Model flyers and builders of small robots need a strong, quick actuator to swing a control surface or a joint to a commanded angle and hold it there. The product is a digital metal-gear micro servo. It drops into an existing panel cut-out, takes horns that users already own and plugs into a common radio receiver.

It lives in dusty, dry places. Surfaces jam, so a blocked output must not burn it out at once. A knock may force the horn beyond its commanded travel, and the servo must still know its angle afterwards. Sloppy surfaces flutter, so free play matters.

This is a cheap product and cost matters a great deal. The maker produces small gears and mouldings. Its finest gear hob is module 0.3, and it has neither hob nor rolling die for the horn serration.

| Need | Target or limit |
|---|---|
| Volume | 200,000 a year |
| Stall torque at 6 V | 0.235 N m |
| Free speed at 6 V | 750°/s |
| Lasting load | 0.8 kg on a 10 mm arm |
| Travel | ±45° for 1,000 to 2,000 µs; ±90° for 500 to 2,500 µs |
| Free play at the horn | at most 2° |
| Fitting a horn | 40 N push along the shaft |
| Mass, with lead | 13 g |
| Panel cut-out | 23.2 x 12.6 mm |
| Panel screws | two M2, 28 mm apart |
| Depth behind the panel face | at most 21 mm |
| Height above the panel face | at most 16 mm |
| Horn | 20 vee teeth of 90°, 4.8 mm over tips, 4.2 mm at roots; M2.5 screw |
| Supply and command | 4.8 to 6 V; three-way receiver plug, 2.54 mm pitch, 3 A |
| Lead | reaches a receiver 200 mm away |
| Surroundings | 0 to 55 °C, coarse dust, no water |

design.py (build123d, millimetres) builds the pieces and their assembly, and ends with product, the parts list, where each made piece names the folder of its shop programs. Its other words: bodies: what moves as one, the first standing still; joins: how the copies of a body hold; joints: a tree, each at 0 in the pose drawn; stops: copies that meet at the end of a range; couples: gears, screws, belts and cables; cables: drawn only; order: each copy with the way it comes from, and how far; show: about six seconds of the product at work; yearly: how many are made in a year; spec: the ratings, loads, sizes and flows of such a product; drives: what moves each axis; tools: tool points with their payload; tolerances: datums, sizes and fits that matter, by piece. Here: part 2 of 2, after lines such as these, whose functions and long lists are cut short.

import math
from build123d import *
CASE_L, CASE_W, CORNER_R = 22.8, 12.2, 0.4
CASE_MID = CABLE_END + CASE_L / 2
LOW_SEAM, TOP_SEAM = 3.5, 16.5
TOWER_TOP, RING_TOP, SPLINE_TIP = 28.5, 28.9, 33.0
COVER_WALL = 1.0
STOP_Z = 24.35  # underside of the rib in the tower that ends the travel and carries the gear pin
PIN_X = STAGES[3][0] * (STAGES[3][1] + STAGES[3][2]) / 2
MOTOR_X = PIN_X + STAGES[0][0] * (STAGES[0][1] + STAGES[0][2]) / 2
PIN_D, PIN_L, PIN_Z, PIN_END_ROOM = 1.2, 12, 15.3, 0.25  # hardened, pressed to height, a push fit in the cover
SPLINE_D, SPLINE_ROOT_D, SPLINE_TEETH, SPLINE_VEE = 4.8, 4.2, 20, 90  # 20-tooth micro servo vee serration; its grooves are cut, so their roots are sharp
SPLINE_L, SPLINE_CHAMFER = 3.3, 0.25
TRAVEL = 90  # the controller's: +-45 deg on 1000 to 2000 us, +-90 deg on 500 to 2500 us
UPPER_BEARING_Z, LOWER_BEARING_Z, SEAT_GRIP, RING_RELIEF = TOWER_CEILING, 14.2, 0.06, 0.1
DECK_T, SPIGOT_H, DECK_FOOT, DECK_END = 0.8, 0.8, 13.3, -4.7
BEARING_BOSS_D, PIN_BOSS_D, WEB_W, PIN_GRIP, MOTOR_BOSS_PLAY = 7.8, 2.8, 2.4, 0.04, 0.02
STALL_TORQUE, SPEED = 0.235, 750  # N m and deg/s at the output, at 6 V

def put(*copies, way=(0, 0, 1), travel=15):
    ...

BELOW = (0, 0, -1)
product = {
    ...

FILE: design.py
    "order": [
        # The gear head is built on the deck: both axles stand first, and the gears drop on them, greased on teeth and bores
        put("Gear deck-1"),
        {"group": "spindle", "steps": [put("Output spindle-1"), put("Lower bearing outer ring-1", "Lower bearing inner ring-1", way=BELOW)]},
        put("@spindle"),
        put("Gear pin-1"),
        {"group": "first", "steps": [put("First wheel-1"), put("First pinion-1")]},
        put("@first"),
        {"group": "second", "steps": [put("Second wheel-1"), put("Second pinion-1")]},
        put("@second"),
        {"group": "third", "steps": [put("Third wheel-1"), put("Third pinion-1")]},
        put("@third"),
        put("Output gear-1"),  # teeth and flat engage before the press begins; an anvil under the tail keeps the force off the bearing
        {"group": "cover", "steps": [put("Top cover-1"), put("Upper bearing outer ring-1", "Upper bearing inner ring-1", way=BELOW)]},
        put("@cover", travel=20),
        put("Potentiometer-1", "Potentiometer rotor-1", way=BELOW),  # rotor and shaft at neutral, both flats in view
        put("Middle case-1", way=BELOW, travel=20),
        {"group": "motor", "steps": [
            put("Motor-1", "Motor rotor-1"),
            put("Motor pinion-1"),
            put("Insulating film-1", way=(-1, 0, 0))]},
        put("@motor", way=BELOW, travel=20),  # its boss finds the deck before the adhesive sets
        put("Control board-1", way=BELOW),
        put("Plug housing-1", "Plug contact-1", "Plug contact-2", "Plug contact-3"),  # it comes with the board, crimped on the soldered lead
        put("Bottom cover-1", way=BELOW),
        put("Case screw-1", "Case screw-2", "Case screw-3", "Case screw-4", way=BELOW, travel=25),
        put("Label-1"),
        put("Inspection sticker-1", way=(1, 0, 0)),
    ],
    "show": [
        {"move": {"output": TRAVEL / 2}, "seconds": 0.7},
        {"move": {"output": -TRAVEL / 2}, "seconds": 1.1},
        {"move": {"output": TRAVEL}, "seconds": 1.4},
        {"move": {"output": -TRAVEL}, "seconds": 1.8},
        {"move": {"output": 0}, "seconds": 1.0},
    ],
    # Each mesh has one axis on the gear pin, so its hole is the datum; at the limits and with the bores' play, every contact ratio stays over 1
    "tolerances": {
        "Top cover": {"datums": [[CASE_MID, (CASE_W - COVER_WALL) / 2, 0], [PIN_X, PIN_D / 2, STOP_Z + 1 - TOP_SEAM]],
                      "features": [{"at": [0, 0, UPPER_BEARING_Z + 1 - TOP_SEAM], "position": 0.1}]},
        "Gear deck": {"datums": [[MOTOR_X, CASE_W / 4, 0], [PIN_X, (PIN_D - PIN_GRIP) / 2, 0]],
                      "features": [{"at": [0, 0, -1], "position": 0.1}, {"at": [MOTOR_X, 0, DECK_T / 2], "position": 0.1}]},
    },
    # The loads are the stall torque, the side force that it makes at 10 mm on a horn, and the push that puts a horn on.
    "spec": {"grams": 13, "size": [None, None, SPLINE_TIP], "volts": 6, "celsius": [0, 55], "mates": [["Output gear-1", "M2.5"]],
             "loads": [{"joint": "output", "newton_metres": STALL_TORQUE},
                       {"on": "Output gear-1", "newtons": STALL_TORQUE / 0.01, "way": [0, 1, 0], "at": [0, SPLINE_D / 2, SPLINE_TIP - SPLINE_L / 2]},
                       {"on": "Output gear-1", "newtons": 40, "way": [0, 0, -1], "at": [0, 0, SPLINE_TIP]}]},
}
